**Background**

A vehicle-body plant runs several halls of handling and welding robots. Its own fitters maintain them, and it pays for every repair and lost shift. It needs a floor-standing six-axis industrial robot arm for heavy tools, complete with guides for the hoses and cables that feed the tool. Yearly volume is 2,000.

**Goals**

- Carry 165 kg on the tool flange.
- Reach at least 2,400 mm from the vertical axis to the wrist centre.
- Turn the three main axes at 90°/s or more, and the tool at 180°/s or more.
- Return to a point within ±0.3 mm.
- Face any direction when run without tool lines, and swing at least 190° with them fitted.
- Lead ten hoses and cables of up to 20 mm from the floor to the tool, with no loose loop at the wrist.
- Let a fitter change any motor without taking the arm apart.
- If a main axis overruns at full speed, only small wear parts may suffer.
- No axis may drop when the power fails.

**Constraints**

- Complete mass: at most 1,800 kg.
- Parts that don't turn stay within 1,350 × 1,200 mm in plan.
- The floor has four M20 anchors on a 1,090 × 720 mm rectangle.
- Tool interface: ISO 9409-1-125-6-M10.
- Supply: 200 V three-phase from a separate control cabinet, 12 kW mean.
- Protection: IP54.
- The maker has machining, sheet-metal, welding, moulding, heat-treatment and painting shops. It hobs gears but can't grind teeth or cut spiral bevels. Foundries, forges, spring makers and suppliers of drives and cable guides are at hand.

# The design

**Reach and the load at full stretch**

1. *Link lengths.* The shoulder stands 312 mm ahead of the vertical axis. The lower arm is 1,075 mm, and the wrist centre lies 1,280 mm forward of the elbow and 225 mm above it. With the lower arm leaning 75°, reach is 312 + 1,075 × sin 75° + √(1,280² + 225²) = 2,650 mm.

2. *Load on the shoulder.* The payload on the flange face and the links together ask about 9,600 N·m at full stretch (estimate). A 30 N·m motor through 211:1 at 80% gives 5,060 N·m, and its reducer is rated 4,410. Axis 2 needs help.

3. *Spring balancer.* A counterweight for the missing 5,200 N·m would weigh 880 kg at 0.6 m, which the mass limit forbids. A gas spring is light but loses charge. Three nested steel springs pull the arm upright through a rod. They give about 25.1 kN at a lever of 234 mm, or 5,880 N·m. The drive then holds at most about 4,260 N·m over its travel (estimate).

**Keeping weight off the wrist**

4. *Wrist motors at the elbow.* Three 11 kg motors at the wrist would add 33 × 9.81 × 1.23 = 400 N·m. Axis 2 would need 4,660 N·m, above its reducer's rating. They therefore stand behind the elbow's gear box and drive three concentric shafts, so no motor cable crosses the wrist.

5. *Reducers last.* Each reducer sits at its joint, after any gears. Axis 6 has five meshes with 0.16 mm backlash each, about 2° at the input. Divided by 101 that is 0.02° at the tool.

6. *Inner shaft.* An 18 mm shaft over about 1.03 m whirls near 2,050 rpm, but axis 6 needs 3,540. A bronze bush near mid-length lifts the whirling speed to about 7,500 rpm (estimate).

7. *Materials.* Elbow housing and forearm are A356, because iron would weigh 2.6 times as much out there. The forearm tube is 140 mm outside and 116 inside. Even axis 3's whole peak of 7,800 N·m gives 7,800,000 / 142,000 mm³ = 55 MPa, a third of the yield strength of A356-T6, about 165 MPa; fatigue has still to be worked out. Turret, lower arm and wrist housings are ductile iron; the base is cast iron.

**What each axis needs and gets**

| Axis | Holding load, N·m | Motor × ratio × 0.8 | Reducer rating |
|---|---|---|---|
| 1 | none from gravity | 30 × 189 → 4,540 | 3,920 |
| 2 | 4,260 | 30 × 211 → 5,060 | 4,410 |
| 3 | 3,800 | 30 × 192.75 → 4,630 | 4,900 |
| 4 | 348 from payload | 8 × 150 → 960 | 980 |
| 5 | 348 from payload | 8 × 149 → 950 | 1,000 |
| 6 | none if centred | 8 × 101 → 650 | 490 |

The reducers' own bearings carry the joints; a roller bearing supports the far side of axis 5. Lasting torque on axis 6 is set at 460 N·m, which by itself would allow a load 460 / (165 × 9.81) = 284 mm off centre.

8. *Brakes.* Each motor has one. Axis 2 holds 35 × 211 = 7,400 N·m and axis 3 holds 6,700, both above their loads; axes 4 to 6 hold at least 12 × 101 = 1,210 N·m against 348.

**A full turn with a hard stop**

9. *Swinging dog.* A fixed dog and striker would cost about 17° of the circle. Ours pivots aside, so axis 1 covers ±180°. It lands on a mild-steel cup that folds at about 170 kN over 34 mm and absorbs 5.8 kJ; the stretched arm brings about 4.4. A motor still pushing at its peak of 9,800 N·m would add about 2 kJ over the 12° of folding, which is too much: a sure cut-off ahead of the stop, or a longer cup, must be designed. Smaller cups stop axis 3, where the same holds, and rubber buffers stop axis 2 at low speed. A used cup is replaced with one screw.

**Lines from floor to tool**

10. *Motor cables* rise through a fixed pipe of 100 mm bore on axis 1. A 90:20 gear pair sets the motor 165 mm aside to make room.

11. *Tool lines* pass a rotary chain round the base, then two open carriers up the arm. Free hoses would drag across the floor plate.

12. *Retraction.* The wrist frees about 310 mm of closed carrier and draws about 320. A direct slide would need all 630 mm of stroke. A pulley moves half as far as its carrier, so 350 mm serves for 700. A 50 mm air cylinder at 6 bar pushes it with 1,180 N.

**Making**

- Large housings: sand cast with cores, then milled. Many cast faces have 1.5° draft, and seats are machined.
- Gears: 16MnCr5, turned, toothed and case-hardened, with ground bores or journals. Flanks running at up to 12 m/s also need grinding, and the mitre pairs lapping, at a gear maker's.
- Forearm shafts: 42CrMo4, turned, with milled key seats.
- Balancer: turned steel parts and a milled rod eye on a honed tube, with hot-coiled springs. The spring maker also grinds, peens and presets them.
- Brackets and clamp bars: laser-cut S235, bent or welded where needed.
- Pulley halves and guard ring: injection-moulded PA6-GF30; 4,000 and 2,000 a year justify tools.
- Bought: motors, reducers, bearings, seals, connectors, cylinder, chains and carriers. The wrist reducers are made to our diameters.

**Assembly and service**

1. Join base, first reducer and turret; fit the cable pipe, then bolt the base to the floor plate, which already carries the chain's fixed run.
2. Fit the shoulder reducer, motors 1 and 2 and the lower arm.
3. Close the balancer in a press, hang it on its trunnions and pin its eye. An M12 screw through the can's end jacks out the rod.
4. Fit the elbow. Build forearm and wrist on a bench, then bolt them on.
5. Slide in the other four motors, lay the harness, grease and zero the axes.
6. Fit axis 1's two further strikers, then the tool lines' other guides.

Once unplugged, each motor leaves with its pinion after four screws; the largest pinion, 74 mm, passes an 80 mm opening. Prop the arm before removing motor 2 or 3, and the tool before removing a wrist motor, because the brake goes with it. With an empty flange the balancer can lift the stretched arm (5,880 N·m against 9,600 − 165 × 9.81 × 2.55 = 5,470), and a prop can't stop that. For motor 2 the lower arm therefore leans 20° to 35° forward with the forearm reaching ahead, and an M12 × 100 screw from the service kit, threaded up to its head, is turned through the can's end until it bears on the rod. The rod then can't draw in and raise the arm, while the prop keeps it from sinking. At 35° the screw stands about 65 mm free and takes 16,400 N / 76 mm² = 216 MPa, a third of the yield strength of class 8.8. If the motor is dead, a hoist brings the arm there with the brake released.

**Check against the brief**

The model below still lacks the cups for axis 2, the lines' stop for axis 3, and a sure cut-off or longer cups for axes 1 and 3; without them the robot isn't released. A stronger reducer waits for the buyer's answer and for axis 2's measured holding torque.

| Target | Verdict |
|---|---|
| 165 kg | To be tested by axis 2's holding torque: by estimate it suffices only while the load's centre is within about 305 mm of the wrist centre, which is 90 mm beyond the flange face; missed further out |
| Reach 2,400 mm | Met: 2,650 mm, and still 2,540 mm if axis 2's cups cost 15° of its lean |
| 90 and 180°/s | To be tested: set to 105 and 210°/s. Full-load lifting at that speed asks 9.8 kW of a 5 kW motor, so only in bursts; the motor's torque and overload curves must show whether it can, and for how long |
| ±0.3 mm | To be tested |
| Full turn; 190° with lines | Met: 360°; 220° |
| Ten lines, no loose wrist loop | To be tested: a closed carrier and its retraction hold them at the wrist; free loops remain at the turret and the elbow |
| Motor change | Met: four screws each; for motor 2 the balancer's rod is blocked first |
| Harmless overrun | Missed on axis 2, and on axis 3 with lines fitted; axis 1, and axis 3 without lines, missed if the motor still pushes, otherwise to be tested |
| No drop | Met by brake torque |
| 1,800 kg | Met: about 1,580 kg (estimate) |
| 1,350 × 1,200 mm | Met: about 1,210 × 1,080 mm |
| Anchors, tool flange | Met: four 22 mm holes on 1,090 × 720 mm, six M10 on 125 mm; the anchors' pull in a hard stop is yet to be calculated. With lines fitted, the tool sits on their 10 mm bracket and needs longer screws |
| 200 V, 12 kW mean | Voltage met by 200 V motors; mean power to be tested: axes 2 and 3 can briefly take about 18.5 kW together |
| IP54 | To be tested |

**Weak spots we accept or must mend**

- By estimate axis 2 has 150 N·m to spare, under 4% of its load, so a full load may sit only about 90 mm beyond the flange. Do any of the buyer's 165 kg tools have their centre further out? If so, or if the holding torque measured on the first arm passes 4,410 N·m, axis 2 needs a stronger reducer and new seats for it.
- With lines fitted, the controller limits axis 3 to −120°. The retraction unit would strike the lower arm near −132°, long before the hard stop. A stop bolted on with the lines must catch it first, on a cup that folds up within those 12°; its fixing to the elbow, among the motor cables, has still to be worked out.
- Two further strikers come with the lines and stop axis 1 hard at the lines' limits. The model leaves their sockets empty, because its axis 1 keeps the bare robot's full turn. They go in through the gap in the base's rim, which leaves 94 mm under the turret. A 90 mm screw would be 100 mm long with its head, so the head sits 23 mm deep in the striker and an 80 mm screw serves, 90 mm with its head. The socket at −35° is filled first, with axis 1 at 170° and the chain not yet joined to the turret. While a cup folds, axis 1 runs up to about 14° past its limit, which rolls the chain 0.8 of a link further; it has at least 1.3 to spare. Axes 4 to 6 rely on the controller.
- At full stretch and 105°/s the payload alone brings ½ × 165 × 4.7² = 1,800 J to axis 2's stop. Its rubber buffer is 14 mm high, so the force would average 130 kN or more, far beyond what rubber of that size can take. Steel cups must replace it, sized for the whole arm's energy, yet soft enough for axis 3 and the forearm, which pass on the payload's share of the blow; they may cost some travel.
- The keys of axis 6 see 1,730 N / 24 mm² = 72 MPa at peak, before losses, and about 90 MPa with a fifth lost on the way: a quarter of the 340 MPa at which C45 yields.

design.py (build123d, millimetres) builds the pieces and their assembly, and ends with product, the parts list, where each made piece names the folder of its shop programs. Its other words: bodies: what moves as one, the first standing still; joins: how the copies of a body hold; joints: a tree, each at 0 in the pose drawn; stops: copies that meet at the end of a range; loops: pins that close a linkage; couples: gears, screws, belts and cables; followers: pushed along until they touch; springs: their two ends; cables: drawn only; order: each copy with the way it comes from, and how far; show: about six seconds of the product at work; stands: false if it is held, hung or bolted down; mounted: what a wall, door or bench holds; pushed: stays until it is moved on; yearly: how many are made in a year; spec: the ratings, loads, sizes and flows of such a product; drives: what moves each axis; tools: tool points with their payload; tolerances: datums, sizes and fits that matter, by piece. Part 1 of 6:

FILE: design.py
"""Six-axis industrial robot arm, 165 kg payload, on a floor plate and with its cable dress.

Each link is drawn in its own frame: x forward, y to the robot's left, z up, with all axes at zero.
"""
import math
from collections import namedtuple
from functools import cache

from build123d import *


# ---------------------------------------------------------------- axes
SHOULDER_X, SHOULDER_Z = 312, 670
ARM_L, ELBOW_Z, FOREARM_L, FLANGE_X = 1075, 225, 1280, 215
POSE = {"J1": -19, "J2": -26, "J3": 63, "J4": 50, "J5": 47, "J6": -18}
TRAVEL = {"J1": (-180, 180), "J2": (-60, 75), "J3": (-185, 78), "J4": (-360, 360), "J5": (-125, 125), "J6": (-360, 360)}
# With the dress fitted, the controller holds the axes to what its chains and carriers follow, and keeps the retraction unit off the lower arm.
# Every zero lies inside, so the dress stays on for mastering
DRESS_TRAVEL = {**TRAVEL, "J1": (-145, 75), "J3": (-120, 78), "J4": (-90, 90), "J5": (-30, 125), "J6": (-60, 60)}

# ---------------------------------------------------------------- standards and fits
PITCH = {3: 0.5, 4: 0.7, 5: 0.8, 6: 1, 8: 1.25, 10: 1.5, 12: 1.75, 16: 2, 20: 2.5}
TAP_DRILL = {3: 2.5, 4: 3.3, 5: 4.2, 6: 5, 8: 6.8, 10: 8.5, 12: 10.2, 16: 14, 20: 17.5}
CLEAR = {3: 3.4, 4: 4.5, 5: 5.5, 6: 6.6, 8: 9, 10: 11, 12: 13.5, 16: 17.5, 20: 22}  # ISO 273, medium
CAP_HEAD = {3: (5.5, 2.5), 4: (7, 3), 5: (8.5, 4), 6: (10, 5), 8: (13, 6), 10: (16, 8), 12: (18, 10), 16: (24, 14), 20: (30, 17)}  # ISO 4762: head, key
KEYS = {4: (4, 2.5), 5: (5, 3), 6: (6, 3.5), 8: (7, 4), 10: (8, 5)}  # DIN 6885, by width: height, depth in the shaft
CIRCLIPS = {12: (11.5, 1, 15.5), 15: (14.3, 1, 19), 32: (30.3, 1.5, 38), 55: (52, 2, 63)}  # DIN 471, by shaft: groove, thickness, outside
SNAP_RINGS = {24: (24.7, 1.2, 21.2), 28: (28.7, 1.2, 25.2), 47: (48.2, 1.5, 43.6)}  # type SB, by bore: groove, thickness, inside
BEARINGS = {6001: (12, 28, 8), 6005: (25, 47, 12), 6802: (15, 24, 5), 6807: (35, 47, 7), 1910: (50, 72, 12), 6812: (60, 78, 10), 6828: (140, 175, 18), 6901: (12, 24, 6)}
ROLLER = 1910  # the second bearing of axis 5 has rollers: it takes 14 kN when axis 4 speeds up, and bears 27 kN at rest
SEALED = (6005, 6802, 6807, 6812, 6901)  # these bearings part one grease room from the next, or from the air
SLIP, RUN, PRESS, SEAT, LEAD, BACKLASH = 0.04, 0.06, 0.03, 0.01, 0.5, 0.08  # off a pilot, off a journal, onto a pressed pin, tight in a bearing's seat, lead-in chamfer, off each tooth
DRAFT, BACK_FACE = 1.5, 8  # degrees; width of the cutter that faces the back of a flange
CORD, GROOVE_W, GROOVE_DEPTH = 3, 4, 2.3  # O-rings, squeezed by 23%, and their grooves
SEAL_LEAD = (1.1, 3)  # width and length of the 20 degree lead-in of a bore that an O-ring enters, ISO 3601-2
NIPPLE_L = 24  # of a hose nipple, from its seat
MOTOR_RING, ROOT_RING = 117, 215  # bores of the face O-rings under the motors and the forearm
BOSS = [(0, -32), (21, -32), (17, 0), (0, 0)]  # a cast boss for an M8 screw

# ---------------------------------------------------------------- floor plate and base
PLATE_W, PLATE_FRONT, PLATE_BACK, PLATE_T, PLATE_CORNER = 1180, -565, 460, 30, 50
BASE_HALF, BASE_FLAT, FOOT_T, FOOT_SEAT, BASE_WALL_H, BASE_SLOPE_H, BASE_H, WASHER_T = 305, 150, 40, 42, 122, 158, 192, 3
BASE_FLOOR, BASE_WELL, BASE_SEAT = 110, 146, 310  # underside and top of the floor that carries the reducer, and the seat of its screws
PANEL_X, PANEL_HALF, PANEL_LOW, PANEL_HIGH, PANEL_T, PANEL_ROOF = -412, 122, 10, 196, 4, 216
SOCKET_Y, SOCKET_Z, SOCKET_W, POWER_HOLES, SOCKET_HOLES = -42, (56, 140), 35, (32, 130), (32, 70)  # bulkhead housings of sizes 24B and 6B
BATTERY_Y, BATTERY_Z, BOARD_W, BOARD_H, BOARD_T, BOARD_HOLES, STANDOFF_L = 76, 116, 70, 102, 1.6, (60, 92), 12
PIPE_D, PIPE_BORE, PIPE_TOP, PIPE_FLANGE_D, PIPE_FLANGE_T, PIPE_CIRCLE = 110, 100, 380, 156, 6, 136
PIPE_LEAD = (104.5, 10)  # end and length of the 15 degree cone that opens the lip of the shaft seal, DIN 3760
SERVICE_ANGLE, SERVICE_W = 135, 60  # a gap in the base's rim: it drains the well, and each case screw of axis 1 can be turned to it
DOG_X, DOG_L, DOG_W, DOG_T, DOG_PIVOT = -390, 160, 36, 20, 20  # the stop of axis 1 swings aside against a buffer, and so allows a full turn
DOG_STEP, DOG_DROP, DOG_LEVER, ROOF_END, STOP_DECK = 66, 22, 115, -352, 190  # its deep head swings over a step in the connector box
STRIKER_R, STRIKER_D, STRIKER_L, STRIKER_SOCKET, ABUTMENT_W, ABUTMENT_L = 250, 40, 32, 56, 64, 56
ENTRY_HALF, ENTRY_T, ENTRY_COLLAR, ENTRY_PITCH, ENTRY_SEAL = (64, 68), 6, 124, (72, 120), (386, 406)  # the cable entry that closes the pipe

# ---------------------------------------------------------------- turret
DISC_Z, DISC_R, DECK_LOW, DECK_TOP, J1_SEAT = 240, 280, 326, 356, 372
RING_R, RING_RIM, RING_FACE, RECESS_R = 225, (-30, 10), 136, 200  # the rim leans from its foot to its crown
RIM_FLAT = 72  # the crown's rim is upright for the machine's jaws
J2_SEAT, J2_MOUNT, MOTOR_SEAT_D, ROOF_SEAT = 52, 120, 264, 220
BEAM_Y, BEAM_TOP = 400, 390
SUPPORTS = ((52, 76), (374, 398))  # the two walls that carry the balancer
STOP_R, STOP_Y, LUG_ANGLE, OVERTRAVEL, BUFFER_D, BUFFER_H = 260, 70, 52, 2, 44, 14
J3_STOP_R, J3_STOP_Y, J3_LUG_HALF, J3_LUG_ANGLE = 210, 198, 24, 8  # the stops of axis 3, between arm and elbow
# A buffer is a mild steel cup that folds up in an overrun, and is then renewed
# Axis 1: 170 kN over 34 mm takes 5.8 kJ; the stretched arm brings 4.4. Axis 3: 62 kN over 27 mm takes 1.7 kJ; the falling forearm brings 1.4.
Cup = namedtuple("Cup", "d wall length floor")
J1_BUFFER, J3_BUFFER = Cup(40, 4.5, 62, 4), Cup(30, 2.5, 44, 4)

# ---------------------------------------------------------------- balancer
TRUNNION_X, BALANCER_Y, TRUNNION_Z, PIN_X = -330, 225, 680, -235
CAN_D, CAN_BORE, CAN_BACK, CAN_FRONT, CAN_FLAT, CAN_FLAT_D, CAN_CIRCLE, CAN_LID_T, CAN_END_T = 280, 248, -195, 305, 146, 104, 264, 18, 22
CAN_TRACK, CAN_MOUTH, CAN_COLLAR_D, CAN_COLLAR_W = 55, 249, 298, 72  # the honed bore ends beyond the piston's stroke; a collar takes the trunnions' blind seats
TRUNNION_BEARING, EYE_BEARING, EYE_SEAL, ROD_WIPER, ROD_BUSH_L = (45, 52, 18), (40, 50, 30), (40, 50, 4), (40, 50, 7), 50  # bore, outside, width
VENT_D, VENT_CIRCLE, VENT_COUNT = 20, 86, 6  # the air passes through the piston
TRUNNION_D, PIN_D, CAP_D, CAP_T, CAP_CIRCLE = 55, 40, 88, 8, 72
ROD_D, ROD_L, EYE_R, EYE_W, EYE_L, PISTON_T = 40, 578, 40, 40, 68, 18  # from the eye's centre to the piston
# Outside, wire, active coils, free length. Together 56 N/mm: 13.1 kN and about 400 MPa with the arm upright, 25.1 kN and 760 MPa at full reach
SPRINGS = {"Outer": (242, 22, 8, 705), "Middle": (192, 17, 10, 710), "Inner": (150, 14, 12.5, 660)}
SPRING_SEAT, SPRING_STEP = CAN_FRONT - 5, 5  # each spring stands on the step that centres the next larger one
SPRING_RISE = {name: k * SPRING_STEP for k, name in enumerate(SPRINGS)}

# ---------------------------------------------------------------- lower arm
HUB_R, HUB_Y, HUB_DISH_R, HUB_WEB, HUB_SEAT, HUB_HOLLOW = 190, (156, 290), 152, 238, 272, 150
HEAD_R, HEAD_Y, HEAD_WEB, HEAD_SEAT = 175, (225, 335), 316, 20
ARM_PARTING, EARS, EAR_FACE, OUTPUT_RECESS = 262, ((162, 203), (247, 284)), 284, 6
ARM_ROWS = [(40, 124, 284, 180), (120, 102, 314, 157), (200, 86, 342, 134), (290, 94, 354, 119), (380, 111, 355, 114), (470, 131, 355, 112), (560, 154, 354, 111),
            (650, 178, 352, 111), (740, 200, 348, 111), (830, 218, 342, 114), (920, 228, 335, 130), (1020, 230, 331, 160)]  # z, inner y, outer y, half depth
TROUGH_HALF, TROUGH_FLOOR, TROUGH_Z, CORE_HOLES = 42, 296, (175, 850), (300, 680)
PAD_Y, PAD_X, CLAMP_Z, COVER_Z, BAR_Z = 360, 64, (235, 640), (400, 590), (348, 828)

# ---------------------------------------------------------------- elbow and forearm
J3_SEAT, J3_MOUNT, ELBOW_R, ELBOW_WEB = 127, 190, 180, (142, 176)
COLLAR_BORE, COLLAR_WALL, COLLAR_CROWN, COLLAR_BLEND = 274, 28, 70, 30  # a collar round motor 3 ties the gear box to the ring
BOX_BACK, BOX_FRONT, BOX_HALF, BOX_TOP, BOX_LOW, BOX_BORE, BOX_ROOM = 145, 275, 146, 372, 88, 200, (166, 251)
FOREARM_END, FOREARM_D, FOREARM_BORE, ROOT_D, ROOT_T, ROOT_CIRCLE, ROOT_SEAT, FLARE_D = 1000, 140, 116, 290, 24, 256, 230, 214
FOREARM_PADS, FOREARM_PAD_Z, FOREARM_PAD_Y = (410, 785), 80, 28
HUB_X, RETAINER_CIRCLE, RETAINER_T = 267, 94, 3  # the seat of the outer tube's bearing
BULKHEAD, J4_SEAL, ROOT_WASHER_T = (952, 968), (62, 80, 10), 2.5  # the wall and the shaft seal that close the grease room of axis 4
FLARE = (936, 974)  # where the cone at the forearm's end begins and ends
FOREARM_BEAD = (896, 906)
GUARD_BACK, GUARD_FRONT, GUARD_WALL, GUARD_SCREW_X = -12, 80, 4, 11  # from the forearm's end

# ---------------------------------------------------------------- wrist
NECK_X, NECK_FLANGE_D, NECK_FLANGE_T, NECK_PILOT, NECK_SEAT, ADAPTER_T = -180, 158, 15, 86, 125, 20
NECK_ROWS = [(-168, 55, 55), (-140, 54, 53), (-110, 52, 48), (-80, 50, 47), (-50, 49, 47), (-10, 48, 47)]  # x, half width, half height
WRIST_DISC_R, WRIST_DISC, BARREL_R, BARREL_END, BARREL_SEAT, WRIST_SEAL_W = 81, (-55, -40), 51, 60, 18, 5
CHEEK_R, CHEEK_Y, CHEEK_JOINT, CHEEK_BACK, CHEEK_BOLT_X = 101, -57, -85, -107, 134
TILT_BACK, TILT_FACE, TILT_HALF, TILT_PARTING = 122, 146, 80, 80
CASE_Y, CASE_FLOOR, CASE_TOP, CASE_HALF, GEAR_ROOM_R, COVER_T = 62, 76, 103, 53, 39, 12
LAY_X = 100  # from the bend axis to the shaft that drives axis 6
CARTRIDGE_D, CARTRIDGE_NOSE, CARTRIDGE_END, CARTRIDGE_CIRCLE, SPUR_HUB_END = 50, 40, 82, 64, -77
TOOL_D, TOOL_CIRCLE, TOOL_PILOT, TOOL_T = 160, 125, 80, 22  # ISO 9409-1-125-6-M10: 160 h8, 80 H7, pin 10 H7

# ---------------------------------------------------------------- gears
Spur = namedtuple("Spur", "module teeth start end")  # start and end of the teeth along the axis
CENTRE_GEAR, J1_PINION = Spur(3, 90, 287, 317), Spur(3, 20, 49, 87)
J4_GEAR, J5_GEAR, J6_GEAR = Spur(2, 65, 230, 246), Spur(2, 65, 204, 220), Spur(2, 30, 174, 190)
J4_PINION, J5_PINION, J6_PINION = Spur(2, 35, 83, 103), Spur(2, 35, 57, 77), Spur(2, 30, 27, 47)
WRIST_SPUR = Spur(2, 25, -98, -88)
Mitre = namedtuple("Mitre", "module teeth face")
J5_MITRE, J6_MITRE = Mitre(3, 24, 12), Mitre(2, 20, 8)
J5_MITRE_HUB, J6_MITRE_HUB = (-76, -41), (-38, -17)
SHIM = 0.5  # five leaves on each side of a mitre gear; moving them from one side to the other sets the mesh
J5_MITRE_SEAT, J6_MITRE_SEAT = ((back - SHIM, front + SHIM) for back, front in (J5_MITRE_HUB, J6_MITRE_HUB))
J4_TUBE, J5_TUBE, J6_SHAFT = (225, 1020), (199, FOREARM_L - 36), (171, FOREARM_L - 14)  # ends, along the forearm
Key = namedtuple("Key", "shaft width length levels")
J4_KEY, J5_KEY, J6_KEY, SPUR_KEY = Key(55, 6, 16, (244, 1004)), Key(32, 6, 16, (214, FOREARM_L - 62)), Key(15, 5, 16, (186,)), Key(12, 4, 20, (-87.5,))
J5_INPUT_KEY, MITRE_KEY = J5_KEY._replace(levels=(-52,)), SPUR_KEY._replace(levels=(sum(J6_MITRE_HUB) / 2,))  # from the mitre gears' apex
STUB_KEY = MITRE_KEY._replace(levels=(FOREARM_L + MITRE_KEY.levels[0],))

# ---------------------------------------------------------------- bought drives
Motor = namedtuple("Motor", "side corner length flange_t pilot circle m shaft shoulder tip key plug")
MAIN_MOTOR = Motor(174, 84, 260, 20, 114.3, 200, 12, 32, 49, 79, 10, 40)
WRIST_MOTOR = Motor(130, 62, 190, 14, 110, 145, 8, 24, 11, 40, 8, 28)
MOTOR_PILOT_L = 5


def spaced(count, first=0):
    return [first + 360 * k / count for k in range(count)]


def grouped(centres, count, step):
    return [centre + step * (k - (count - 1) / 2) for centre in centres for k in range(count)]


# Along a reducer's axis, 0 is the back of its flange and the output looks toward +z. flange, pilot, nose, out: diameter, length.
# seal: the bore of the O-ring in the output's face.
Bolts = namedtuple("Bolts", "m circle angles")
Reducer = namedtuple("Reducer", "flange pilot nose out bore ratio case_bolts head_seat out_bolts thread dowels seal")
J1_REDUCER = Reducer((450, 40), (380, 30), (380, 90), (320, 101), 172, 42, Bolts(12, 415, spaced(24, 7.5)), 27, Bolts(16, 260, spaced(12, 15)), 30, [0], 220)
J2_REDUCER = Reducer((370, 32), (328, 32), (328, 76), (280, 86), 50, 211, Bolts(10, 349, spaced(24, 7.5)), 22, Bolts(12, 240, grouped(spaced(3), 7, 12)), 22, [180], 200)
J3_REDUCER = Reducer((325, 31), (284, 28), (284, 84), (240, 94), 50, 192.75, Bolts(10, 304, spaced(16, 11.25)), 20, Bolts(12, 200, grouped(spaced(3, 60), 6, 13)), 22, [0], 165)
J4_REDUCER = Reducer((216, 22), (176, 15), (176, 72), (158, 80), 72, 81, Bolts(8, 197, spaced(12, 15)), 22, Bolts(8, 140, grouped(spaced(4), 5, 13)), 18, [45], 110)
J5_REDUCER = Reducer((190, 14), (152, 22), (152, 40), (140, 47), 38, 81, Bolts(8, 174, spaced(12, 15)), 14, Bolts(8, 124, grouped((90, 188, -8), 4, 15)), 16, [139], 95)
J6_REDUCER = Reducer((192, 16), (76, 6), (146, 42), (130, 47), 24, 101, Bolts(8, 172, grouped(spaced(4, 45), 2, 14)), 16, Bolts(8, 104, spaced(12, 15)), 15, [180], None)
J6_FLANGE_FLATS = 156
MAIN_PIN, WRIST_PIN, TOOL_PIN = (12, 30), (8, 18), (10, 16)  # diamond pins: diameter, length
ROOT_BOLTS, RETAINER_BOLTS, LID_BOLTS = Bolts(12, ROOT_CIRCLE, spaced(12, 15)), Bolts(5, RETAINER_CIRCLE, spaced(3)), Bolts(8, CAN_CIRCLE, spaced(12, 15))
CENTRE_BOLTS, TOOL_BOLTS = Bolts(8, 176, spaced(6)), Bolts(10, TOOL_CIRCLE, spaced(6, 30))
ROOT_DOWEL, TOOL_DOWEL = Pos(-ROOT_CIRCLE / 2, 0), Pos(TOOL_CIRCLE / 2, 0)

# ---------------------------------------------------------------- dress
BAR_T, DECK_Z = 10, BOX_TOP + 20  # the retraction unit lies on two layers of flat bar
SLIDE_Y, SLIDE_Z, SLIDE_ENDS, BLOCK_T, BLOCK_HALF, GUIDE_D, GUIDE_Y = 182, 424, (-240, 720), 24, 58, 20, 42
CARRIAGE_L, CYLINDER_D, CYLINDER_L, BLOCK_TOP = 160, 56, 426, 32  # the bushes stand further apart than the pulley stands above them
# From where it is drawn the pulley takes back 360 mm of carrier and pays out 340. Within DRESS_TRAVEL the wrist frees 310 at most, and draws 320
SLIDE_TRAVEL = (-180, 170)
BED_HALF, RAIL_T, RAIL_H, RAIL_END, REAR_BAR_BACK = BLOCK_HALF + 2, 6, 36, 430, 58  # two welded rails stiffen the bed's overhanging tail
PULLEY_X, PULLEY_Z, PULLEY_D, PULLEY_WAIST, PULLEY_HALF, PULLEY_PARTING, PULLEY_WALL, PULLEY_WEB = 200, 545, 308, 266, 68, 66, 3.5, (20, 23)
CLOSED_D, CLOSED_PITCH, CLOSED_BEND, RING_D, RING_W = 135, 40, 204, 192, 60
OPEN_D, OPEN_PITCH, CLAMP_FOOT, CLAMP_W, CLAMP_HOLES, PLASTIC_THREAD = 81, 26, 56, 30, 30, 22
CHAIN_W, CHAIN_H, CHAIN_PITCH, CHAIN_R, BAND_R, BAND_H = 136, 64, 72, 497, 574, 60
LOWER_RUN, POST_Y, POST_T, LOW_BAR_T, ARM_BAR_T = (-56, 15), -440, 8, 6, 12  # first angle and count of the lower run's links
FOLD_ANGLE, FOLD_Z, FIXED_COUNT, UPPER_COUNT = -106, PLATE_T + 1.5 * CHAIN_H + 4, 7, 11
UPPER_GUIDE, UPPER_GUIDE_R, UPPER_GUIDE_Z = (-45, 5, 6), (566, 636), (262, 344)  # first angle, count and step of the shoes that carry the upper run; their floor and their wall
CARRIER_X, CARRIER_Y, LOW_CLAMP_Y, TOP_CLAMP_Y = -40, ((588, 468), (697, 548)), (176, 60), (585, 430)
CROSS_T = {"Rear": BAR_T, "Middle": 20, "Front": 20}
TIE_Y, TIE_HALF, TIE_T = 498, 24, 6  # a plate ties the ends of the middle and the front bar together
CROSS_LOW = {name: BOX_TOP + BAR_T - t for name, t in CROSS_T.items()}
TOP_CLAMP_Z = CROSS_LOW["Middle"] - CLAMP_FOOT
FIXED_RING, GUIDE_RING, RING_FOOT = (532, 384), (690, -18), 143
WRIST_RING = (74, 254)  # the carrier's end clamp: along axis 6, and off it

# ---------------------------------------------------------------- harness
CLAMP_T, CUSHION_W, CUSHION_H, CUSHION_L, SQUEEZE = 3, 80, 46, 40, 1
# Each cable's diameter, and its place in the bundle
ARM_LAY = {"power 3": (17, 0, 0), "power 4": (12, -16, 0), "power 5": (12, 14, 7.5), "power 6": (12, 14, -7.5), "tool": (6, -16.5, 11),
           "encoder 3": (7, 2, 13.5), "encoder 4": (7, 2, -13.5), "encoder 5": (7, -8, 11.5), "encoder 6": (7, -8, -11.5)}
BASE_LAY = {**ARM_LAY, "power 1": (17, 28.5, 0), "power 2": (17, -28, -10.5), "encoder 1": (7, 26, 14), "encoder 2": (7, -26.5, 8)}


# ================================================================ places
def at_x(x=0, y=0, z=0, way=1):
    return Plane((x, y, z), x_dir=(0, 0, 1), z_dir=(way, 0, 0)).location


def at_y(x=0, y=0, z=0, way=1):
    return Plane((x, y, z), x_dir=(0, 0, 1), z_dir=(0, way, 0)).location


def at_z(x=0, y=0, z=0, way=1):
    return Plane((x, y, z), x_dir=(1, 0, 0), z_dir=(0, 0, way)).location


def side_view(y):
    """For outlines in x and z; its normal is -y."""
    return Plane.XZ.offset(-y).location


def front_view(x):
    """For outlines in y and z; its normal is +x."""
    return Plane.YZ.offset(x).location


def polar(r, angle):
    return r * math.cos(math.radians(angle)), r * math.sin(math.radians(angle))


def on_circle(place, d, angles):
    return [place * Pos(*polar(d / 2, angle)) for angle in angles]


def on_bolts(place, bolts):
    return on_circle(place, bolts.circle, bolts.angles)


def on_squares(places, d):
    return [hole for place in places for hole in on_circle(place, d, spaced(4, 45))]


def on_corners(place, length, width):
    return [place * Pos(i * length / 2, j * width / 2) for i in (-1, 1) for j in (-1, 1)]


def up(z):
    return Pos(0, 0, z)


def point(place, *xyz):
    return (place * Pos(*xyz)).position


def heading(place, way=(0, 0, 1)):
    return point(place, *way) - place.position


HERE, FLIP = Location(), Rot(180, 0, 0)
BASE = up(PLATE_T) * Rot(0, 0, -90)
TURRET = BASE * Rot(0, 0, POSE["J1"])
ARM = TURRET * Pos(SHOULDER_X, 0, SHOULDER_Z) * Rot(0, POSE["J2"], 0)
ELBOW = ARM * up(ARM_L) * Rot(0, POSE["J3"], 0)
WRIST = ELBOW * Pos(FOREARM_L, 0, ELBOW_Z) * Rot(POSE["J4"], 0, 0)
TILT = WRIST * Rot(0, POSE["J5"], 0)
TOOL = TILT * Rot(POSE["J6"], 0, 0)
FOREARM = ELBOW * up(ELBOW_Z)
SHAFTS = FOREARM * at_x()

TRUNNION_POINT, EYE_POINT = point(TURRET, TRUNNION_X, BALANCER_Y, TRUNNION_Z), point(ARM, PIN_X, BALANCER_Y, 0)
EYE_Z = (EYE_POINT - TRUNNION_POINT).length
CAN = Plane(TRUNNION_POINT, x_dir=heading(TURRET, (0, 1, 0)), z_dir=EYE_POINT - TRUNNION_POINT).location
SPRING_FITTED = {name: SPRING_SEAT - (EYE_Z - ROD_L) - 2 * rise for name, rise in SPRING_RISE.items()}

J1_CENTRES = CENTRE_GEAR.module * (CENTRE_GEAR.teeth + J1_PINION.teeth) / 2
UPPER_Z, UPPER_Y = polar(J4_GEAR.module * (J4_GEAR.teeth + J4_PINION.teeth) / 2, 43)
J1_MOTOR_SEAT = at_z(0, -J1_CENTRES, J1_SEAT)  # seats look out of their casting
J2_MOTOR_SEAT = at_y(SHOULDER_X, J2_SEAT, SHOULDER_Z, -1)
J3_MOTOR_SEAT = at_y(0, J3_SEAT, 0, -1)
WRIST_MOTOR_SEATS = [at_x(BOX_BACK, UPPER_Y, ELBOW_Z + UPPER_Z, -1), at_x(BOX_BACK, -UPPER_Y, ELBOW_Z + UPPER_Z, -1),
                     at_x(BOX_BACK, 0, ELBOW_Z - J6_GEAR.module * J6_GEAR.teeth, -1)]
J1_FACE, J2_FACE, J3_FACE = at_z(z=DISC_Z, way=-1), at_y(SHOULDER_X, J2_MOUNT, SHOULDER_Z), at_y(y=J3_MOUNT)
J4_FACE, J5_FACE, J6_FACE = at_x(FOREARM_END), at_y(y=CHEEK_JOINT - J5_REDUCER.flange[1]), at_x(TILT_FACE)
STOP_ANGLES = (TRAVEL["J2"][1] + OVERTRAVEL + LUG_ANGLE, TRAVEL["J2"][0] - OVERTRAVEL - LUG_ANGLE)
BUFFER_SEATS = [Pos(SHOULDER_X, STOP_Y, SHOULDER_Z) * Rot(0, angle, 0) * at_x(way * BUFFER_H, 0, STOP_R, -way) for angle, way in zip(STOP_ANGLES, (1, -1))]
J3_LUG = up(ARM_L) * Rot(0, -J3_LUG_ANGLE, 0) * up(-J3_STOP_R)
J3_STOPS = [Rot(0, -limit - way * OVERTRAVEL - J3_LUG_ANGLE, 0) for limit, way in zip(TRAVEL["J3"], (-1, 1))]  # the lower arm's lug at each stop, seen from the elbow
J3_BUFFER_SEATS = [stop * at_x(way * (J3_LUG_HALF + J3_BUFFER.length), J3_STOP_Y, -J3_STOP_R, -way) * Rot(-way * DRAFT, 0, 0) for stop, way in zip(J3_STOPS, (-1, 1))]
DOG_SEAT = at_z(DOG_X, 0, PANEL_ROOF)
# The first socket holds the striker for the full turn. A further striker in each of the other two stops axis 1 at the dress's limits
STRIKER_SEATS = [Rot(0, 0, angle) * at_z(STRIKER_R, 0, DISC_Z, -1) for angle in (0, *(full - dressed for full, dressed in zip(TRAVEL["J1"], DRESS_TRAVEL["J1"])))]
STRIKER_THREADS = [seat * up(-STRIKER_SOCKET) for seat in STRIKER_SEATS]
STRIKE = Vector(polar(STRIKER_R, TRAVEL["J1"][0] - OVERTRAVEL)) - Vector(DOG_X, 0)  # from the dog's pivot to the striker at the end of its travel
DOG_SWING = math.degrees(math.atan2(STRIKE.Y, STRIKE.X) + math.asin((STRIKER_D + DOG_W) / 2 / STRIKE.length))
DOG_STOPS = [Pos(DOG_X, 0) * Rot(0, 0, way * DOG_SWING) * Pos(DOG_LEVER, way * (DOG_W / 2 + J1_BUFFER.length + LEAD)) for way in (-1, 1)]
J1_BUFFER_Z = PANEL_ROOF - 2
J1_BUFFER_SEATS = [stop * at_y(z=J1_BUFFER_Z, way=-way) * Rot(0, DRAFT, 0) for stop, way in zip(DOG_STOPS, (-1, 1))]  # the buffers stand square on drafted faces
TRUNNION_SEATS = [at_y(TRUNNION_X, SUPPORTS[0][0], TRUNNION_Z, -1), at_y(TRUNNION_X, SUPPORTS[1][1], TRUNNION_Z)]
PIN_SEAT = at_y(PIN_X, EAR_FACE, 0)
PANEL = Plane((PANEL_X, 0, 0), x_dir=(0, -1, 0), z_dir=(-1, 0, 0)).location

# Hole patterns, each on the face of the piece that is tapped, looking out of it
FOOT_HOLES = [at_z(i * x, j * y) for i in (1, -1) for j in (1, -1) for x, y in ((276, 222), (222, 276))]
EARTH_SEAT = at_z(-85, -50, BASE_FLOOR, -1)
DRAIN_SEAT, DRAIN_PLACE = at_z(*polar(92, 120), BASE_FLOOR, -1), Pos(-BATTERY_Y, 44)  # spent grease leaves axis 1 at the bottom, by a hose to the panel
BASE_EYES = [at_z(i * 272, j * 272, 0, -1) for i in (1, -1) for j in (1, -1)]  # threads for lifting eyes
TURRET_EYES = [at_z(SHOULDER_X, 56, SHOULDER_Z + RING_R + 4), at_z(-250, -60, DECK_TOP), at_z(-65, 330, DECK_TOP)]
HUB_BOSSES = on_circle(at_y(y=HUB_Y[1] + 4), 2 * HUB_R - 28, (86, 154))  # spare threads on the hub's rim
ARM_EYE = at_z(0, 300, ARM_L + HEAD_R + 1)
PANEL_HOLES = [Pos(x, y) for x in (-112, 0, 112) for y in (PANEL_LOW + 10, PANEL_HIGH - 10)]
SOCKET_PLACES, BATTERY_PLACE = [Pos(-SOCKET_Y, z) * Rot(0, 0, 90) for z in SOCKET_Z], Pos(-BATTERY_Y, BATTERY_Z)
BASE_CLAMP = Plane((-180, 0, 100), x_dir=(0, -1, 0), z_dir=(1, 0, 0)).location  # under the floor of the base
TURRET_CLAMP, ELBOW_CLAMP = Pos(70, 250, J1_SEAT) * Rot(90, 0, 0), Pos(188, ELBOW_WEB[1] + 10, 212)
BASE_CLAMP_HOLES, TURRET_CLAMP_HOLES, ELBOW_CLAMP_HOLES = ([clamp * at_y(x) for x in (-PAD_X, PAD_X)] for clamp in (BASE_CLAMP, TURRET_CLAMP, ELBOW_CLAMP))
ENTRY_HOLES = on_corners(up(J1_SEAT), *ENTRY_PITCH)
STAY = Pos(-183, -249, DECK_TOP) * Rot(0, 0, -38) * front_view(0)  # holds the far end of the second chain
STAY_HOLES = [at_y(x, 0, -50) for x in (64, 104)]
SUPPORT_HOLES = [at_y(-110, SUPPORTS[1][1] + 5, z) for z in (388, 408)]  # spare threads for equipment
LOW_BARS = [Pos(0, BEAM_Y, z) * front_view(x) for x, z in ((-130, 444), (40, 312))]  # for the open carriers, and for the rotary chain
LOW_BAR_FIXING = [at_x(0, 36, z) for z in (-20, 20)]
LOW_BAR_HOLES = [bar * hole for bar in LOW_BARS for hole in LOW_BAR_FIXING]
LOW_BAR_FLATS = [(-186, -74, 426, 516), (-16, 96, 300, 384)]
DECK_HOLES = [at_z(x, y, DECK_TOP) for x, y in ((-330, 130), (-285, 225), (-240, 330), (-130, 330), (0, 330), (130, 330))]  # hold the casting on the machine
MAST_FLAT = (-410, -326, 464, 620)
MAST_HOLES = [at_y(-362, SUPPORTS[0][0], z, -1) for z in (500, 570)]
RING_DRAIN = Pos(SHOULDER_X, -4, SHOULDER_Z) * Rot(0, 55, 0) * at_x(RING_R + 7)  # drains the recess of motor 2
RING_THREADS = on_circle(at_y(SHOULDER_X, 113, SHOULDER_Z), 428, grouped([0], 13, 15))  # for a further stop on axis 2
TURRET_GREASE = [at_z(-96, -20, J1_SEAT), J2_MOTOR_SEAT * Pos(0, 116)]
# Fresh grease goes in on a reducer's motor side, and drives the spent grease out through a plug on its output side
ARM_VENTS = [at_y(0, HUB_WEB, 60), at_y(0, HEAD_WEB, ARM_L - 68)]
ELBOW_GREASE = [J3_MOTOR_SEAT * Pos(108, 0), at_z(240, 80, BOX_TOP)]
ELBOW_VENT = at_z(240, -80, BOX_TOP)
FLARE_WAY = Vector(FLARE[1] - FLARE[0], (FLARE_D - FOREARM_D) / 2)
J4_GREASE = Plane(Vector(FLARE[0], FOREARM_D / 2) + FLARE_WAY * 0.6, x_dir=(0, 0, 1), z_dir=(-FLARE_WAY.Y, FLARE_WAY.X, 0)).location
J4_VENT = Rot(0, 0, 135) * at_x(NECK_FLANGE_D / 2, 0, NECK_X - ADAPTER_T / 2)  # in the wrist adapter
J6_GREASE, J6_VENT = at_z(LAY_X, 25, 31.6), at_y(0, -J6_REDUCER.nose[0] / 2, 32, -1)  # into the mitre gears' room, and out of the reducer's nose
WEB_HOLES = [at_y(x, ELBOW_WEB[1], z) for x, z in ((200, -36), (128, 262))]  # hold the casting on the machine
BOX_TOP_HOLES = [at_z(200, y, BOX_TOP) for y in (-40, 40)]
OUTLET_PLACE, OUTLET_D, APRON_T = at_x(BOX_FRONT, 20, 5), 22, 32
COVER_HOLES = [at_y(x, CASE_TOP, j * z) for x, z in ((-35, 33), (45, 46), (133, 38)) for j in (1, -1)]
CHEEK_HOLES = [at_y(CHEEK_BOLT_X, CHEEK_JOINT, z, -1) for z in (-68, -38, -19, 0, 19, 38, 68)]
COVER_HEADS, CHEEK_HEADS, TOOL_HEADS = [hole * up(6) for hole in COVER_HOLES], [hole * up(11) for hole in CHEEK_HOLES], on_bolts(up(-9), J6_REDUCER.out_bolts)
CHEEK_DOWELS = [at_y(CHEEK_BOLT_X, CHEEK_JOINT, z, -1) for z in (-53, 53)]
CARTRIDGE_SEATS = [at_y(x, CASE_FLOOR) for x in (0, LAY_X)]
ADAPTER_DOWEL = Pos(*polar(J4_REDUCER.out_bolts.circle / 2, 225))
# An axis is at zero when the two pins of its gauge enter a reamed hole on each side of the joint
ZERO_D, ZERO_DEPTH, J4_ZERO, J5_ZERO = 6, 9, Rot(126, 0, 0), Rot(0, 300, 0)
J2_ZERO_PAD = Pos(SHOULDER_X, 0, SHOULDER_Z) * Rot(0, 20, 0) * at_x(208, RING_FACE - 11)
ZERO_HOLES = {"Base": [at_y(100, -BASE_HALF - 1, 100, -1)],
              "Turret": [at_y(144, -286, 356, -1), J2_ZERO_PAD],
              "Lower arm": [at_z(0, 175, 1 - HUB_R, -1), at_x(-HEAD_R - 1, 245, ARM_L, -1)],
              "Elbow housing": [at_x(-ELBOW_R - 1, 175, 0, -1)],
              "Forearm": [J4_ZERO * at_z(FOREARM_END - 18, 0, FLARE_D / 2)],
              "Wrist housing": [J4_ZERO * at_z(NECK_X + 7, 0, NECK_FLANGE_D / 2), J5_ZERO * at_z(0, WRIST_DISC[0] + 8, WRIST_DISC_R)],
              "Wrist cheek": [J5_ZERO * at_z(0, CHEEK_Y - 12, CHEEK_R + 1.5)],
              "Tilt housing": [at_z(CHEEK_BOLT_X, 0, -TILT_HALF - 2, -1)],
              "Tool flange": [at_x(-TOOL_D / 2, 0, -10, -1)]}


def arm_pads(*levels):
    return [at_y(x, PAD_Y, z) for z in levels for x in (-PAD_X, PAD_X)]


def forearm_pad_holes(x):
    return [at_z(x, y, FOREARM_PAD_Z) for y in (-FOREARM_PAD_Y, FOREARM_PAD_Y)]


def dowel_place(face, reducer):
    """The pin that clocks an output lies on its bolt circle."""
    return on_circle(face, reducer.out_bolts.circle, reducer.dowels)


def output_pin(reducer):
    return MAIN_PIN if reducer.out_bolts.m > 8 else WRIST_PIN


# ================================================================ sketches and features
def outline(points):
    """A polygon; a third number rounds that corner."""
    with BuildSketch(mode=Mode.PRIVATE) as sketch:
        Polygon(*[p[:2] for p in points], align=None)
        for x, y, radius in (p for p in points if len(p) == 3):
            fillet(sketch.vertices().sort_by_distance((x, y, 0))[0], radius)
    return sketch.sketch


def oblong(x0, x1, y0, y1, *radius):
    return [(x0, y0, *radius), (x1, y0, *radius), (x1, y1, *radius), (x0, y1, *radius)]


def stepped(outside, bore=()):
    """The half section of a turned piece from rows of (diameter, from, to); outer corners get a lead-in."""
    corners = [(d / 2, z) for d, *ends in outside for z in ends]
    corners += [(d / 2, z) for d, *ends in bore for z in ends][::-1] or [(0, outside[-1][2]), (0, outside[0][1])]
    profile = []
    for before, corner, after in zip(corners[-1:] + corners, corners, corners[1:] + corners[:1]):
        back, on = Vector(before) - Vector(corner), Vector(after) - Vector(corner)
        if corner[0] and on.cross(back).Z > 0 and min(back.length, on.length) > 4 * LEAD:
            profile += [tuple(Vector(corner) + way.normalized() * LEAD)[:2] for way in (back, on)]
        else:
            profile.append(corner)
    return profile


def grooved(d, start, end, level):
    """Rows of a pilot with a groove for an O-ring."""
    low, high = level - GROOVE_W / 2, level + GROOVE_W / 2
    return [(d - SLIP, start, low), (d - 2 * GROOVE_DEPTH, low, high), (d - SLIP, high, end)]


def turned(profile, place=HERE, mode=Mode.ADD):
    """Revolves a half section of (radius, height) about the place's z."""
    return revolve(place * Plane.XZ.location * outline(profile), Axis(place.position, heading(place)), mode=mode)


def prism(points, place, length, mode=Mode.ADD):
    return extrude(place * outline(points), length, dir=heading(place), mode=mode)


def drafted(points, place, rise, fall=0, draft=DRAFT, edge=0, mode=Mode.ADD):
    """An outline drawn from its parting plane to both sides with draft; edge rounds the far rims."""
    with BuildPart(mode=Mode.PRIVATE) as block:
        for length, way in ((rise, 1), (fall, -1)):
            if length:
                half = extrude(outline(points), length, dir=(0, 0, 1), taper=draft, mode=Mode.PRIVATE).solid()
                half = half.fillet(edge, half.edges().group_by(Axis.Z)[-1]) if edge else half
                add(half if way > 0 else half.mirror(Plane.XY))
    return add(place * block.part, mode=mode)


def repeated(profile, places, mode=Mode.SUBTRACT):
    with BuildPart(mode=Mode.PRIVATE) as tool:
        turned(profile)
    with Locations(*places):
        add(tool.part, mode=mode)


def drill_point(d, angle=140):
    return d / 2 / math.tan(math.radians(angle / 2))


def drilled(places, d, depth, blind=False):
    repeated([(0, 0), (d / 2, 0), (d / 2, -depth), (0, -depth - blind * drill_point(d))], places)


def tapped(places, m, depth, core=0):
    """Blind threads; the core hole runs three pitches deeper unless its depth is given."""
    r, core = TAP_DRILL[m] / 2, core or depth + 3 * PITCH[m]
    repeated([(0, 0), (m / 2, 0), (m / 2, -depth), (r, -depth), (r, -core), (0, -core - drill_point(2 * r))], places)


def reamed(places, d, depth, angle=140):
    """Blind dowel holes, with the drill's hole beyond the reamed length."""
    r = d / 2 - 0.1
    repeated([(0, 0), (d / 2, 0), (d / 2, -depth), (r, -depth), (r, -depth - 0.5), (0, -depth - 0.5 - drill_point(2 * r, angle))], places)


def faced(places, d, height):
    """Spot faces and counterbores: clears all that stands above the place."""
    repeated(oblong(0, d / 2, 0, height), places)


def bored(places, d, depth, lead=(LEAD, LEAD)):
    """Seats for pilots and bearings, with a lead-in."""
    repeated([(0, 0), (d / 2 + lead[0], 0), (d / 2, -lead[1]), (d / 2, -depth), (0, -depth)], places)


def recessed(d, start, end):
    """A groove in a bore."""
    turned(oblong(0, d / 2, start, end), mode=Mode.SUBTRACT)


def snap_groove(bore, start, way=1):
    d, t, _ = SNAP_RINGS[bore]
    return d, *sorted((start, start + way * (t + 0.1)))


def zero_holes(name):
    reamed(ZERO_HOLES[name], ZERO_D, ZERO_DEPTH, 118)


def cone(place, d0, d1, length, mode=Mode.ADD):
    return turned([(0, 0), (d0 / 2, 0), (d1 / 2, length), (0, length)], place, mode)


def face_groove(place, ring):
    """For an O-ring of that bore."""
    middle = (ring + CORD) / 2
    turned(oblong(middle - GROOVE_W / 2, middle + GROOVE_W / 2, -GROOVE_DEPTH, 0), place, Mode.SUBTRACT)


def motor_seat(places, motor, wall):
    bored(places, motor.pilot, MOTOR_PILOT_L + 1)
    tapped(on_squares(places, motor.circle), motor.m, wall)


def key_seat(z, key):
    """A milled seat for a round-ended key, on the shaft's +x side."""
    with BuildSketch(mode=Mode.PRIVATE) as seat:
        SlotOverall(key.length, key.width)
    extrude(at_x(key.shaft / 2 - KEYS[key.width][1], 0, z) * seat.sketch, key.width, dir=(1, 0, 0), mode=Mode.SUBTRACT)


def keyway_reach(d, width):
    return d / 2 + KEYS[width][0] - KEYS[width][1] + 0.3


def keyway(d, width, z0, z1):
    prism(oblong(0, keyway_reach(d, width), -width / 2, width / 2), up(z0), z1 - z0, Mode.SUBTRACT)


def bend_radius(t):
    return t if t < 6 else t + 2


def folded(path, t, z0, z1):
    """Bent strip along z. path is one face of it in x and y, with the metal on its left."""
    corners, r = [Vector(p) for p in path], bend_radius(t)
    ways = [(b - a).normalized() for a, b in zip(corners, corners[1:])]
    right, left = [], []
    for corner, before, after in zip(corners, ways[:1] + ways, ways + ways[-1:]):
        far = corner + Vector(0, 0, 1).cross(before + after) * (t / (1 + before.dot(after)))
        bend = before.cross(after).Z
        radii = [()] * 2 if abs(bend) < 1e-6 else [(r + t,), (r,)] if bend > 0 else [(r,), (r + t,)]
        right.append((corner.X, corner.Y, *radii[0]))
        left.append((far.X, far.Y, *radii[1]))
    prism(right + left[::-1], up(z0), z1 - z0)


def flank(module, teeth, count):
    """Radius and half angle of an involute tooth of 20 degrees, from root to tip."""
    pitch_r = module * teeth / 2
    base_r = pitch_r * math.cos(math.radians(20))

    def involute(r):
        pressure = math.acos(min(1, base_r / r))
        return math.tan(pressure) - pressure

    radii = [pitch_r + module * (2.25 * k / (count - 1) - 1.25) for k in range(count)]
    return [(r, math.degrees((math.pi * module / 2 - BACKLASH) / (2 * pitch_r) + involute(pitch_r) - involute(r))) for r in radii]


def spur_teeth(gear):
    """Cuts the gaps into a blank; a tooth lies on +x. At up to 12 m/s the hardened flanks need grinding to ISO 1328 grade 6, at a gear maker's:
    the shop has no gear grinder, so the routes end with the ground bore."""
    side = [polar(r, 180 / gear.teeth - half) for r, half in flank(gear.module, gear.teeth, 5)]
    other = [(x, -y) for x, y in side]
    with BuildSketch(mode=Mode.PRIVATE) as gap:
        with BuildLine():
            Spline(side)
            Polyline(side[-1], (side[-1][0] + 1, side[-1][1]), (other[-1][0] + 1, other[-1][1]), other[-1])
            Spline(other)
            Line(side[0], other[0])
        make_face()
    gaps = [up(gear.start) * Rot(0, 0, angle) * gap.face() for angle in spaced(gear.teeth, 180 / gear.teeth)]
    extrude(gaps, gear.end - gear.start, dir=(0, 0, 1), mode=Mode.SUBTRACT)


def tip_d(gear):
    return gear.module * (gear.teeth + 2)


def mitre_point(gear, height, share=1):
    """Radius and z of a point so high above the pitch cone, at that share of the cone's length; the apex is the origin."""
    pitch_r, lean = gear.module * gear.teeth / 2, height * math.sqrt(0.5)
    return share * (pitch_r + lean), share * (lean - pitch_r)


def mitre_toe(gear):
    return 1 - gear.face / (gear.module * gear.teeth * math.sqrt(0.5))


def mitre_crown(gear):
    """The toothed part of the blank: heel root, heel tip, toe tip, toe root."""
    root, toe = -1.25 * gear.module, mitre_toe(gear)
    heel_tip, toe_tip = mitre_point(gear, gear.module), mitre_point(gear, gear.module, toe)
    return [mitre_point(gear, root), heel_tip, toe_tip, mitre_point(gear, root, toe)]


def mitre_gap(gear):
    """One flank of the gap that lies on +x, at the heel, from root to tip (Tredgold's tooth form)."""
    teeth = gear.teeth * math.sqrt(2)
    points = []
    for r, half in flank(gear.module, teeth, 4):
        radius, z = mitre_point(gear, r - gear.module * teeth / 2)
        points.append(Vector(*polar(radius, 180 / gear.teeth - half * math.sqrt(2)), z))
    return points


def mitre_teeth(gear):
    """Cuts straight bevel teeth into a blank; a tooth lies on +x. The hardened pairs need lapping together at a gear maker's."""
    side = mitre_gap(gear)
    side[-1] += (side[-1] - side[-2]) * 0.3
    corners = side + [Vector(p.X, -p.Y, p.Z) for p in reversed(side)]
    normal = Vector(1, 0, -1).normalized()
    reach = gear.module * gear.teeth * math.sqrt(0.5)
    ends = [Face(Wire.make_polygon([p * (length / p.dot(normal)) for p in corners])) for length in (reach - gear.face - 1, reach + 1)]
    gap = loft(ends, ruled=True, mode=Mode.PRIVATE)
    with PolarLocations(0, gear.teeth, 180 / gear.teeth):
        add(gap, mode=Mode.SUBTRACT)


# ================================================================ base
def octagon(half, flat, *radius):
    return [(x, y, *radius) for x, y in ((half, -flat), (half, flat), (flat, half), (-flat, half), (-half, flat), (-half, -flat), (-flat, -half), (flat, -half))]


BASE_WINDOW = oblong(-114, 104, PANEL_LOW + 20, PANEL_HIGH - 20, 10)
DRAIN_SUMP, SUMP_D, SUMP_DEPTH = DRAIN_SEAT * FLIP * up(25), 24, 4

@cache
def base_casting():
    with BuildPart() as casting:
        drafted(oblong(-BASE_HALF, BASE_HALF, -BASE_HALF, BASE_HALF, 24), HERE, FOOT_T + 3, edge=4)
        drafted(octagon(BASE_HALF + 3, BASE_FLAT, 80), HERE, BASE_SLOPE_H)
        chamfer(casting.edges().group_by(Axis.Z)[-1], BASE_SLOPE_H - BASE_WALL_H)
        turned([(0, 150), (268, 150), (236, BASE_H, 6), (0, BASE_H)])
        drafted(oblong(PANEL_X - 8, ROOF_END, -138, 138, 14), HERE, PANEL_ROOF, edge=8)  # connector box
        drafted(oblong(PANEL_X + 10, -216, -136, 136, 14), HERE, STOP_DECK, edge=8)
        lean = J1_BUFFER_Z * math.tan(math.radians(DRAFT))
        for stop, way in zip(DOG_STOPS, (-1, 1)):  # abutments of the buffers, which stand on the foot
            drafted(oblong(-ABUTMENT_W / 2 - lean, ABUTMENT_W / 2 + lean, *sorted((-way * lean, way * (ABUTMENT_L + lean))), 14), stop, J1_BUFFER_Z + 26, edge=4)
        drafted(oblong(296, 330, -26, 26), HERE, 34, draft=3, mode=Mode.SUBTRACT)  # notch for a locating block
        prism(oblong(-150, 150, 0, PANEL_ROOF + 10), PANEL, 20, Mode.SUBTRACT)
        turned([(0, BASE_WELL), (195, BASE_WELL, 4), (197, BASE_H), (0, BASE_H)], mode=Mode.SUBTRACT)
        drafted(oblong(170, 340, -SERVICE_W / 2, SERVICE_W / 2), Rot(0, 0, SERVICE_ANGLE) * up(BASE_H), 0, BASE_H - BASE_WELL, draft=3, edge=4, mode=Mode.SUBTRACT)
    return casting.part


@cache
def base_room():
    """The cored underside, with the way to the connector panel."""
    with BuildPart() as room:
        turned([(0, -20), (283, -20), (284, 0), (279, 108, 20), (244, 145, 10), (224, 145, 6), (218, BASE_FLOOR - 3, 8), (0, BASE_FLOOR - 3)])
        drafted(oblong(PANEL_X + 18, -230, -116, 116, 14), HERE, 140, 18, edge=8)
        drafted(oblong(PANEL_X + 18, -290, -116, 116, 14), HERE, STOP_DECK - 18, edge=8)
        drafted(oblong(200, 300, -SERVICE_W / 2 - 20, SERVICE_W / 2 + 20), Rot(0, 0, SERVICE_ANGLE) * up(BASE_WELL), 0, 28, draft=3, edge=6, mode=Mode.SUBTRACT)
        repeated([(0, -12), (19, -12), (17, 0), (0, 0)], BASE_CLAMP_HOLES)
        prism(BASE_WINDOW, PANEL * up(10), -40)
    return room.part


def make_base():
    output = at_z(z=BASE_FLOOR, way=-1)
    seat = DISC_Z - J1_REDUCER.out[1]
    with BuildPart() as base:
        add(base_casting())
        add(base_room(), mode=Mode.SUBTRACT)
        tapped([PANEL * hole for hole in PANEL_HOLES], 6, 11)
        faced([output], BASE_SEAT, 10)
        bored([at_z(z=BASE_WELL)], J1_REDUCER.out[0], BASE_WELL - seat)
        bored([output], PIPE_D, seat - BASE_FLOOR, SEAL_LEAD)
        drilled(on_bolts(output, J1_REDUCER.out_bolts), CLEAR[16], seat - BASE_FLOOR)
        reamed(dowel_place(at_z(z=seat), J1_REDUCER), 12, 14)
        tapped(on_squares([output], PIPE_CIRCLE) + [EARTH_SEAT], 6, 12)
        faced([hole * up(FOOT_T) for hole in FOOT_HOLES], FOOT_SEAT, 6)
        drilled([hole * up(FOOT_T) for hole in FOOT_HOLES], 24, FOOT_T)
        drilled(BASE_EYES, 20, FOOT_T + 3)  # M20
        faced([DRAIN_SUMP], SUMP_D, SUMP_DEPTH)
        drilled([DRAIN_SEAT], 10, seat - BASE_FLOOR)  # M10
        tapped(BASE_CLAMP_HOLES, 8, 16)
        tapped([DOG_SEAT], 16, 22, core=27)
        tapped(J1_BUFFER_SEATS, 8, 16)
        zero_holes("Base")
    return base.part


def make_stop_dog():
    with BuildPart() as dog:
        with BuildSketch(Plane.XY.offset(-DOG_DROP)):
            Circle(DOG_W / 2)
            Rectangle(DOG_L, DOG_W, align=(Align.MIN, Align.CENTER))
            fillet(vertices().group_by(Axis.X)[-1], 6)
        extrude(amount=DOG_DROP + DOG_T)
        prism(oblong(-DOG_W, DOG_STEP, -DOG_W, DOG_W), HERE, -DOG_DROP, Mode.SUBTRACT)
        drilled([up(DOG_T)], DOG_PIVOT + 0.5, DOG_T)
    return dog.part


def cup_profile(cup):
    return stepped([(cup.d, 0, cup.length)], [(CLEAR[8], 0, cup.floor), (cup.d - 2 * cup.wall, cup.floor, cup.length)])


STRIKER_HEAD = STRIKER_L - 23  # so deep that the screw is short enough to go in under the turret, through the gap in the base's rim
STRIKER_PROFILE = stepped([(STRIKER_D - SLIP, -STRIKER_SOCKET, STRIKER_L)], [(CLEAR[10], -STRIKER_SOCKET, STRIKER_HEAD), (18, STRIKER_HEAD, STRIKER_L)])


def make_base_buffer():
    return lathed(cup_profile(J1_BUFFER))


def make_elbow_buffer():
    return lathed(cup_profile(J3_BUFFER))


def make_striker():
    return lathed(STRIKER_PROFILE)


PIPE_RING_Z, PIPE_FOOT = BASE_FLOOR + 12, BASE_FLOOR - PIPE_FLANGE_T - 4
PIPE_PROFILE = stepped(grooved(PIPE_D, PIPE_FOOT, PIPE_TOP - PIPE_LEAD[1], PIPE_RING_Z) + [(PIPE_LEAD[0], PIPE_TOP)], [(PIPE_BORE, PIPE_FOOT, PIPE_TOP)])


def lathed(profile):
    """A piece that is one revolve."""
    with BuildPart() as piece:
        turned(profile)
    return piece.part


def make_cable_pipe():
    return lathed(PIPE_PROFILE)


def make_pipe_flange():
    with BuildPart() as flange:
        with BuildSketch():
            Circle(PIPE_FLANGE_D / 2)
            Circle(PIPE_D / 2 + 0.1, mode=Mode.SUBTRACT)
            with PolarLocations(PIPE_CIRCLE / 2, 4, 45):
                Circle(CLEAR[6] / 2, mode=Mode.SUBTRACT)
        extrude(amount=PIPE_FLANGE_T)
    return flange.part


def make_connector_panel():
    with BuildPart() as panel:
        prism(oblong(-PANEL_HALF, PANEL_HALF, PANEL_LOW, PANEL_HIGH, 6), HERE, PANEL_T)
        face = up(PANEL_T)
        drilled([face * hole for hole in PANEL_HOLES], CLEAR[6], PANEL_T)
        for place, holes in zip(SOCKET_PLACES, (POWER_HOLES, SOCKET_HOLES)):
            half = holes[1] / 2 - 9
            prism(oblong(-SOCKET_W / 2, SOCKET_W / 2, -half, half, 3), place, PANEL_T, Mode.SUBTRACT)
            drilled(on_corners(face * place, *holes), 4, PANEL_T)  # M4
        drilled(on_corners(face * BATTERY_PLACE, *BOARD_HOLES), CLEAR[3], PANEL_T)
        drilled([face * BATTERY_PLACE], 14, PANEL_T)  # battery leads
        drilled([face * DRAIN_PLACE], 10, PANEL_T)  # M10
    return panel.part


def make_battery_board():
    with BuildPart() as board:
        with BuildSketch():
            Rectangle(BOARD_W, BOARD_H)
            with GridLocations(*BOARD_HOLES, 2, 2):
                Circle(1.6, mode=Mode.SUBTRACT)
        extrude(amount=BOARD_T)
    return board.part


# ================================================================ turret
DECK = [(332, -128, 30), (352, 94, 30), (196, 288, 20), (202, BEAM_Y - 3, 12), (-290, BEAM_Y - 3, 30), (-396, 100, 40), (-396, 14, 30), (-236, -140, 60), (-122, -276, 40), (132, -276, 40)]
SUPPORT_OUTLINES = ([(-388, 340), (-100, 340), (-100, 430, 30), (-302, 738, 56), (-388, 738, 50)],
                    [(-262, 330), (190, 330), (190, BEAM_TOP, 12), (40, BEAM_TOP, 20), (30, 548, 30), (-316, 748, 56), (-404, 690, 56), (-340, 560, 80)])
SKIRT_RIBS = (20, 50, 80, 125, 150, 180, 215, 343)
SHOULDER = at_y(SHOULDER_X, 0, SHOULDER_Z)


@cache
def turret_casting():
    with BuildPart() as casting:
        # shoulder ring on its pedestal, with the leaning rim
        turned([(0, -40), (RING_R + 2, -40), (RING_R, 106, 8), (203, 114, 5), (201, RING_FACE, 3), (0, RING_FACE)], SHOULDER)
        drafted([(96, 336), (314, 336), (486, 535), (SHOULDER_X, SHOULDER_Z), (108, 590)], side_view(36), 76, 66)
        prism([(60, 366), (312, 366, 16), (376, 440, 10), (270, 440, 150), (150, 498, 150), (60, 590)], side_view(76), 80, Mode.SUBTRACT)  # hollow from behind
        prism([(-80, 330), (RING_RIM[0], 330), (RING_RIM[0], SHOULDER_Z - RING_R), (RING_RIM[1], SHOULDER_Z + RING_R - RIM_FLAT),
               (RING_RIM[1], SHOULDER_Z + RING_R + 4), (-80, SHOULDER_Z + RING_R + 4)], front_view(60), 500, Mode.SUBTRACT)
        for seat in BUFFER_SEATS:
            loft([seat * up(z) * outline(oblong(-60 + z / 3, reach, -half, half, 6)) for z, reach, half in ((0, 30, 34), (-22, 28, 36), (-100, -66, 36))], ruled=True)
        # disc, skirt, ribs and deck
        turned([(0, DISC_Z), (DISC_R, DISC_Z), (DISC_R + 1, 260, 5), (242, 272, 20), (222, 300, 20), (230, DECK_LOW + 4), (0, DECK_LOW + 4)])
        for angle in SKIRT_RIBS:
            prism([(200, 255), (274, 255), (256, DECK_LOW + 2), (200, DECK_LOW + 2)], Rot(0, 0, angle) * side_view(9), 18)
        for seat in STRIKER_SEATS:  # the strikers' bosses reach from the disc to the deck
            prism([(-50, -44), (DISC_R - STRIKER_R - 2, -34, 20), (DISC_R - STRIKER_R - 2, 34, 20), (-50, 44)], seat * up(-15), DISC_Z + 13 - DECK_LOW)
        drafted(DECK, up(DECK_LOW + 15), 15, 15, draft=3, edge=5)
        drafted(oblong(-114, 96, -266, 84, 24), up(DECK_TOP - 4), J1_SEAT - DECK_TOP + 4, draft=5)
        drafted(oblong(112, 176, -286, -220, 8), up(DECK_LOW + 15), 34, 12, draft=3, edge=4)  # zeroing lug of axis 1
        drafted(oblong(-19, 19, -9, 9, 3), J2_ZERO_PAD * up(-10), 10, draft=5)  # zeroing pad of axis 2
        repeated(BOSS, TURRET_CLAMP_HOLES + TURRET_EYES[:1], Mode.ADD)
        # gussets under the ring
        prism([(90, 350), (210, 350), (90, 452)], front_view(226), 22)
        for x in (150, 280):
            prism([(-20, 350), (-20, 440), (-120, 350)], front_view(x), 18)
        # the balancer's two supports
        for points, (y0, y1) in zip(SUPPORT_OUTLINES, SUPPORTS):
            middle = (y0 + y1) / 2
            outward = 5 * (middle > BALANCER_Y)
            drafted(points, side_view(middle), middle - y0 + 3 * (middle < BALANCER_Y), y1 - middle + outward, draft=3, edge=5)
        turned([(0, -60), (RECESS_R + 6, -60), (RECESS_R + 2, 84, 10), (180, 84, 10), (174, J2_SEAT - 4, 8), (0, J2_SEAT - 4)], SHOULDER, Mode.SUBTRACT)
    return casting.part


@cache
def turret_room():
    """The cored gear room of axis 1."""
    with BuildPart() as room:
        turned([(0, DISC_Z - 10), (186, DISC_Z - 10), (183, DECK_LOW - 3, 12), (62, DECK_LOW - 3), (57, J1_SEAT + 10), (0, J1_SEAT + 10)])
        cone(Pos(0, -J1_CENTRES, 274), 80, 86, J1_SEAT - 264)
    return room.part
